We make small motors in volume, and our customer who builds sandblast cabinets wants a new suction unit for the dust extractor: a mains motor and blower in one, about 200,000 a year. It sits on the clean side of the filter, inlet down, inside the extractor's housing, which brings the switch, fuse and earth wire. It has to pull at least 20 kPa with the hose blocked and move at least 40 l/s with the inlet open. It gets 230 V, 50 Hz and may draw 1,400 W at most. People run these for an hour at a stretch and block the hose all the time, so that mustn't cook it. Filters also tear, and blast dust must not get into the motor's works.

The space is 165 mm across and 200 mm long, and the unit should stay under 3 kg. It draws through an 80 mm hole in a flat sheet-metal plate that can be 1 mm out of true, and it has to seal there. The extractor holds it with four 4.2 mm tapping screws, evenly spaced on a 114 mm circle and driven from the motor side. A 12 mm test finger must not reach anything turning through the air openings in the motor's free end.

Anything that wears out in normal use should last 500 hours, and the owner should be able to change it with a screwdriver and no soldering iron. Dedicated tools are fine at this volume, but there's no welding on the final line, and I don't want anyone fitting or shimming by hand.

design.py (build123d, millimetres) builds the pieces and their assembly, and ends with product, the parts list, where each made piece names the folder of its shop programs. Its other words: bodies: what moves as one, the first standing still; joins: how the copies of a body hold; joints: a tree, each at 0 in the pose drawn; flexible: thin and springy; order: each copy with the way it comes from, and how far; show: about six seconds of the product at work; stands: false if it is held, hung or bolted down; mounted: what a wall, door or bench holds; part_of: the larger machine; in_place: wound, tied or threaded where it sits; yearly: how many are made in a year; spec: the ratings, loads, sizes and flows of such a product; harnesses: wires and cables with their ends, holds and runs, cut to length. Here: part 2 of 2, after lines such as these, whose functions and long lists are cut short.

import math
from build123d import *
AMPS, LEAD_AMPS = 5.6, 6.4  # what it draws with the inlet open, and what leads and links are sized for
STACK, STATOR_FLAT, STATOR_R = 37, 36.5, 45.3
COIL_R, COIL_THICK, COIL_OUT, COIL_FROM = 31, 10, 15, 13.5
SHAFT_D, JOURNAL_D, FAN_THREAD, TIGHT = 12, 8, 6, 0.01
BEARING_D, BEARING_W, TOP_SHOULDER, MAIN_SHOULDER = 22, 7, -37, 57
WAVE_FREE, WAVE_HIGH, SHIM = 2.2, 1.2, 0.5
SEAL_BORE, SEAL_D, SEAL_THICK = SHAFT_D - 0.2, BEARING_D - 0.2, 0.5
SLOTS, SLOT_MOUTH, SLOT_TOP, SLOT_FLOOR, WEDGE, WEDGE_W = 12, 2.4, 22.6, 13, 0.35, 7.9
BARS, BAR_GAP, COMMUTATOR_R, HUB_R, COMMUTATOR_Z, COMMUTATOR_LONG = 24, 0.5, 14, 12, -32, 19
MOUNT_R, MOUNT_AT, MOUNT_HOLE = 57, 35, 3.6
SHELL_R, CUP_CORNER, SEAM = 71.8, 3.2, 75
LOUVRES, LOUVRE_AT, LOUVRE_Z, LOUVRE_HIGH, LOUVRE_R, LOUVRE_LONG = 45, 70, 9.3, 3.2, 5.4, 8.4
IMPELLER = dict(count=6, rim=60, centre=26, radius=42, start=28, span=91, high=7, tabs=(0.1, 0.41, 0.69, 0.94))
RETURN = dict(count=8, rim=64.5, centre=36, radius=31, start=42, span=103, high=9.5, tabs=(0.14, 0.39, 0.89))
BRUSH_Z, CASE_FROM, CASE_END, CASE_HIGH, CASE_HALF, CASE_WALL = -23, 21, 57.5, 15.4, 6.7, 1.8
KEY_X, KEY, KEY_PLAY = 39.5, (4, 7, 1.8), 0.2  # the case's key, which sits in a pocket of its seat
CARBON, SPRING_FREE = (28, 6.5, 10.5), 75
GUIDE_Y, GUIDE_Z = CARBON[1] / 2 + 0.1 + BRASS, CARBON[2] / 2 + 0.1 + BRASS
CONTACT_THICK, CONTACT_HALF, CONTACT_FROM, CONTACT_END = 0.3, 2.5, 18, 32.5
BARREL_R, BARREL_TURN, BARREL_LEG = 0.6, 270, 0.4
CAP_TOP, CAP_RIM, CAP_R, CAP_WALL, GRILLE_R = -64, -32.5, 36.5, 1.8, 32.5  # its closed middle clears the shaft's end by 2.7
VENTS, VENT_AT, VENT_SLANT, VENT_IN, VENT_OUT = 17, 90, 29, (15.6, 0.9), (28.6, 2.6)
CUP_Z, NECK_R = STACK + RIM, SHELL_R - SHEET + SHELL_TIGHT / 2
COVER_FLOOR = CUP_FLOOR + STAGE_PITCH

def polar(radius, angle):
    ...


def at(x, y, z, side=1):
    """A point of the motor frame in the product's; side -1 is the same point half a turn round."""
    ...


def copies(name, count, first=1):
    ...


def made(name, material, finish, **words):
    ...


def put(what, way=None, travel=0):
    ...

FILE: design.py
def lead(net, coil, side, long, way):
    """A supply lead, tied to its field coil and wrapped round the stator as it is shipped."""
    over = -COIL_OUT - 1.6
    loop = Spline([tuple(at(*point)) for point in [(19 * side, 25 * side, over), (33 * side, 20.5 * side, -12), *way]])
    points = [[round(v, 1) for v in loop @ (i / 30)] for i in range(31)]
    return {"name": f"Lead {net}", "after": "Commutator bracket-1",
            "ends": {"coil": {"on": coil, "by": "solder", "at": at(-11, 28, -COIL_OUT, side), "out": [-0.4, side, 0.4 * side]},
                     "mains": {"by": "open", "at": points[-1], "out": list(-(loop % 1))}},
            "holds": {"tie": {"tie": coil, "at": at(5, 29.5, over, side), "along": [0, side, -0.2 * side]}},
            "runs": [["coil", 16, "tie"], {"via": ["tie", long, *points[:-1], "mains"], "dressed": True}],
            "wires": [[net, "coil.1", "mains.1", "AWG18 600 V black", LEAD_AMPS]]}


def link(brush, coil, side):
    """The other end of a field coil plugs into the holder beside it, so that field and armature lie in series. Its slack lets the holder come out to be unplugged."""
    barrel = BRUSH_Z - GUIDE_Z - CONTACT_THICK - BARREL_R
    return {"name": f"Brush link {brush}", "after": f"@brush set {brush}",
            "ends": {"coil": {"on": coil, "by": "solder", "at": at(18, -25, -COIL_OUT, side), "out": CAP},
                     "brush": {"on": f"Brush guide-{brush}", "drawn": f"Brush contact-{brush}", "by": "flag", "at": at(CONTACT_FROM, -CONTACT_HALF, barrel, side), "out": [0, 0, -side]}},
            "runs": [["coil", 42, "brush"]],
            "wires": [[f"Brush {brush}", "coil.1", "brush.1", "AWG18 PTFE black", LEAD_AMPS]]}


INLET, CAP = [1, 0, 0], [-1, 0, 0]  # the two ends that pieces come from
SIDES = ((1, 1), (2, -1))
GALVANISED, ALUMINIUM, LAMINATION = "galvanised steel DX51D", "aluminium 5052-H32", "electrical steel M400-50A"
BRUSH = f"motor carbon brush 6.5 x 10.5 x 28, with cap and spring of free length {SPRING_FREE}"

product = {
    "name": "Two-stage bypass vacuum motor",
    "yearly": 200000,
    "part_of": "dust extractor of a sandblast cabinet",
    "stands": False,
    "mounted": ["Fan-end bracket-1"],  # the extractor squeezes the gasket by a third, encloses and fuses the motor, and earths it at an earth boss
    "pieces": {
        **made("Fan-end bracket", "BMC", "#1c1a19 plastic"),
        **made("Stator core", LAMINATION, "steel"),
        **made("Field liner", "polyester film", "white plastic"),
        **made("Field coil", "copper winding", "copper"),
        **made("Commutator bracket", "aluminium A380", "aluminium"),
        **made("Shaft", "steel C45", "steel"),
        **made("Armature core", LAMINATION, "steel"),
        **made("End insulator", "PPS-GF40", "#d8d2c0 plastic"),
        **made("Armature liner", "aramid paper", "#e8e2d0 plastic"),
        **made("Slot wedge", "vulcanised fibre", "#8a3b2a plastic"),
        **made("Armature winding", "copper winding", "copper"),
        **made("Commutator bush", "brass C360", "brass"),
        **made("Commutator hub", "bakelite", "#3a2418 plastic"),
        **made("Commutator bar", "copper ETP", "copper", set=True),
        **made("Brush case", "PBT-GF30 V0", "#2b292b plastic"),
        **made("Brush guide", "brass C260", "brass"),
        **made("Brush contact", "phosphor bronze", "bronze", flexible=True),
        **made("Brush strap", "steel DC01", "zinc steel", flexible=True),
        **made("Cooling fan", GALVANISED, "zinc steel"),
        **made("Cooling cap", "PC V0", "black plastic"),
        **made("Inner spacer", "sintered steel", "steel"),
        **made("Impeller back disc", ALUMINIUM, "aluminium"),
        **made("Impeller vane", ALUMINIUM, "aluminium", set=True),
        **made("Impeller front disc", ALUMINIUM, "aluminium"),
        **made("Stage spacer", "aluminium 6061-T6", "aluminium"),
        **made("Louvred cup", GALVANISED, "zinc steel", set=True),
        **made("Return vane", GALVANISED, "zinc steel", set=True),
        **made("Return disc", GALVANISED, "zinc steel"),
        **made("Inlet cover", GALVANISED, "zinc steel", set=True),
        **made("Gasket", "foam", "#3c3835 rubber"),
        "Coil tie": {"bought": "cable tie 2.5 x 100, heat-stabilised nylon, 80 N", "material": "pa66", "finish": "natural white nylon", "grams": 0.3, "flexible": True},
        "Through-bolt": {"bought": "TAPPING 4.2x60"},
        "Bearing inner ring": {"bought": "BEARING 608"},  # C3, greased, with non-contact seals
        "Bearing outer ring": {"bought": "BEARING 608"},
        "Bearing washer": {"bought": "shim ring 15 x 21 x 0.5, steel, DIN 988", "material": "mild steel", "finish": "steel", "grams": 0.7},
        "Bearing seal": {"bought": f"PTFE sealing washer {SEAL_BORE} x {SEAL_D} x {SEAL_THICK}", "material": "PTFE", "finish": "white plastic", "grams": 0.3, "flexible": True},
        "Wave washer": {"bought": f"wave spring washer for bearing 608, 21.6 x 17.8 x 0.3, free height {WAVE_FREE}, 30 N at {WAVE_HIGH}", "material": "spring steel", "finish": "bright steel", "grams": 0.3, "flexible": True},
        "Carbon brush": {"bought": BRUSH, "material": "carbon graphite", "finish": "black", "grams": 3.3},
        "Brush spring": {"bought": BRUSH, "material": "spring steel", "finish": "steel", "grams": 0.26, "flexible": True},
        "Brush braid": {"bought": BRUSH, "material": "copper rope", "finish": "copper", "grams": 0.3},
        "Brush terminal": {"bought": BRUSH, "material": "brass", "finish": "brass", "grams": 0.5},
        "Strap screw": {"bought": "ISO7045 M3x8", "finish": "zinc steel"},
        "Fan nut": {"bought": "serrated flange nut M6 left-hand, DIN 6923", "material": "mild steel", "finish": "zinc steel", "grams": 3.8,
                    "threads": [{"male": False, "d": FAN_THREAD, "pitch": 1, "from": [0, 0, 0], "to": [0, 0, 6]}]},
        "Impeller washer": {"bought": "large or penny washer ISO7093 M8, 24 x 2, zinc steel", "material": "mild steel", "finish": "zinc steel", "grams": 6.2},
        "Impeller nut": {"bought": "ISO7040 M8"},
    },
    "bodies": {
        "frame": [],
        "rotor": ["Shaft-1", "Armature core-1", "Armature winding-1", "Commutator bush-1", "Commutator hub-1", *copies("End insulator", 2), *copies("Armature liner", SLOTS),
                  *copies("Slot wedge", SLOTS), *copies("Commutator bar", BARS), *copies("Bearing inner ring", 2), "Cooling fan-1", "Fan nut-1",
                  "Inner spacer-1", "Stage spacer-1", *copies("Impeller back disc", 2), *copies("Impeller front disc", 2),
                  *copies("Impeller vane", 2 * IMPELLER["count"]), "Impeller washer-1", "Impeller nut-1"],
    },
    "joints": [{"name": "run", "type": "hinge", "on": "frame", "moves": "rotor", "at": at(0, 0, MAIN_SHOULDER), "axis": INLET}],
    "joins": [
        *[[part, "Shaft-1", "press"] for part in ("Armature core-1", "Commutator bush-1", *copies("Bearing inner ring", 2))],
        *[["Commutator hub-1", part, "overmould"] for part in ("Commutator bush-1", *copies("Commutator bar", BARS))],
        *[[bar, "Armature winding-1", "stake"] for bar in copies("Commutator bar", BARS)],  # an electrode folds each tang and fuses it to the wire
        *[[part, "Armature winding-1", "glue"] for part in (*copies("Armature liner", SLOTS), *copies("Slot wedge", SLOTS))],  # impregnating resin
        *[[part, "Armature core-1", "glue"] for part in (*copies("Armature liner", SLOTS), *copies("End insulator", 2))],  # trapped by the winding and its resin
        *[[liner, part, "glue"] for i, liner in enumerate(copies("Field liner", 4)) for part in ("Stator core-1", f"Field coil-{i // 2 + 1}")],  # trapped by the coil and its varnish
        *[[f"Coil tie-{i}", f"Field coil-{i}", "tie"] for i in (1, 2)],
        *[[f"Brush guide-{i}", f"Brush case-{i}", "press"] for i in (1, 2)],
        *[[f"Brush contact-{i}", f"Brush case-{i}", "clamp"] for i in (1, 2)],  # by the spring of its bow
        *[[f"Brush terminal-{i}", f"Brush guide-{i}", "solder"] for i in (1, 2)],  # carbon, guide and case are renewed as one
        *[["Cooling cap-1", case, "snap"] for case in copies("Brush case", 2)],
        *[[vane, f"Impeller {disc} disc-{i // IMPELLER['count'] + 1}", "stake"]
          for i, vane in enumerate(copies("Impeller vane", 2 * IMPELLER["count"])) for disc in ("back", "front")],
        *[[vane, part, "stake"] for vane in copies("Return vane", RETURN["count"]) for part in ("Louvred cup-1", "Return disc-1")],
        ["Bearing outer ring-1", "Fan-end bracket-1", "press"],
        *[[*pair, how] for pair in (("Louvred cup-1", "Fan-end bracket-1"), ("Inlet cover-1", "Louvred cup-1")) for how in ("press", "stake")],
        ["Gasket-1", "Inlet cover-1", "glue"],  # the foam is self-adhesive
    ],
    "harnesses": [
        lead("L", "Field coil-1", 1, 293, [(42, 22, -2), (42, 34, 17), (32, 47, 27), (4, 62, 31), (-32, 56, 31), (-50, 25, 30), (-49, 0, 30), (-43, -23, 30),
                                         (-32, -38, 31), (-15, -41, 31), (0, -41, 31)]),
        lead("N", "Field coil-2", -1, 301, [(-42, -21, -3), (-47, -10, 17), (-49, 3, 24), (-50, 41, 26), (-26, 67, 26), (14, 63, 27), (42, 45, 34), (58, 15, 33),
                                          (56, -5, 32), (50, -18, 32)]),
        link(1, "Field coil-2", 1), link(2, "Field coil-1", -1),
    ],
    "order": [
        {"group": "commutator", "steps": [put(["Commutator bush-1", *copies("Commutator bar", BARS)]), put("Commutator hub-1", CAP, 25)]},
        {"group": "armature", "steps": [
            put("Shaft-1"), put("Armature core-1", INLET, 115), put("End insulator-1", CAP, 65), put("End insulator-2", INLET, 80),
            put(copies("Armature liner", SLOTS), INLET, 50), put("@commutator", CAP, 50),
            {"put": ["Armature winding-1"], "in_place": "wound"}, put(copies("Slot wedge", SLOTS), INLET, 60),
            put(["Bearing inner ring-2", "Bearing outer ring-2"], CAP, 25)]},
        {"group": "field", "steps": [
            put("Stator core-1"), put(copies("Field liner", 4), CAP, 45),
            {"put": copies("Field coil", 2), "in_place": "wound"}, {"put": copies("Coil tie", 2), "in_place": "tied"}]},
        *[{"group": f"impeller {i}", "steps": [
            put(f"Impeller back disc-{i}"), put(copies("Impeller vane", IMPELLER["count"], (i - 1) * IMPELLER["count"] + 1), INLET, 10),
            put(f"Impeller front disc-{i}", INLET, 10)]} for i in (1, 2)],
        {"group": "return stage", "steps": [put("Louvred cup-1"), put(copies("Return vane", RETURN["count"]), INLET, 10), put("Return disc-1", INLET, 10)]},
        *[{"group": f"brush set {i}", "steps": [
            put(f"Brush guide-{i}"),
            put([f"{part}-{i}" for part in ("Brush terminal", "Brush spring", "Brush braid", "Carbon brush")], [0, side, 0], 45),
            put(f"Brush case-{i}", [0, side, 0], 45), put(f"Brush contact-{i}", [0, -side, 0], 20)]} for i, side in SIDES],
        put("Fan-end bracket-1"), put("Bearing seal-1", CAP, 35), put("Bearing washer-1", CAP, 35),
        put(["Bearing inner ring-1", "Bearing outer ring-1"], CAP, 35),  # pressed in by its outer ring
        put("@armature", CAP, 80),  # a sleeve through the bracket's hole backs the inner ring, so that the balls take no load
        put("@field", CAP, 115), put("Wave washer-1", CAP, 20), put("Commutator bracket-1", CAP, 65), put(copies("Through-bolt", 2), CAP, 100),
        put("Inner spacer-1", INLET, 50), put("@impeller 2", INLET, 45), put("Stage spacer-1", INLET, 40), put("@return stage", INLET, 60),
        put("@impeller 1", INLET, 20), put("Impeller washer-1", INLET, 15), put("Impeller nut-1", INLET, 15), put("Inlet cover-1", INLET, 40),
        *[{"put": [f"@brush set {i}"], "path": [[-KEY[2] - 0.2, 0, 0], [0, side * 35, 0]]} for i, side in SIDES],
        put(copies("Brush strap", 2), CAP, 30), put(copies("Strap screw", 4), CAP, 30),
        put("Cooling fan-1", CAP, 15), put("Fan nut-1", CAP, 15), put("Cooling cap-1", CAP, 65), put("Gasket-1", INLET, 10),
    ],
    "show": [{"move": {"run": 360}, "seconds": 2}, {"move": {"run": 2520}, "seconds": 4, "steady": True}],
    "spec": {
        "size": [179, 150, 150], "grams": 2400, "volts": 230, "watts": 1200,  # nominal: about 600 sealed and 1160 open
        "mates": [["Fan-end bracket-1", f"PCD {2 * MOUNT_R}"]],
        "loads": [{"joint": "run", "newton_metres": 0.5}],
        "flows": [{"of": "air", "bar": 0.22, "in": at(15, 0, COVER_FLOOR - 0.5), "out": at(*polar(SHELL_R + 1, LOUVRE_AT - 0.5), CUP_Z + LOUVRE_Z)},  # suction, not pressure
                  {"of": "air", "in": at(0, VENT_OUT[0], CAP_TOP + 1), "out": at(15, 39, STACK + 2)}],
    },
}
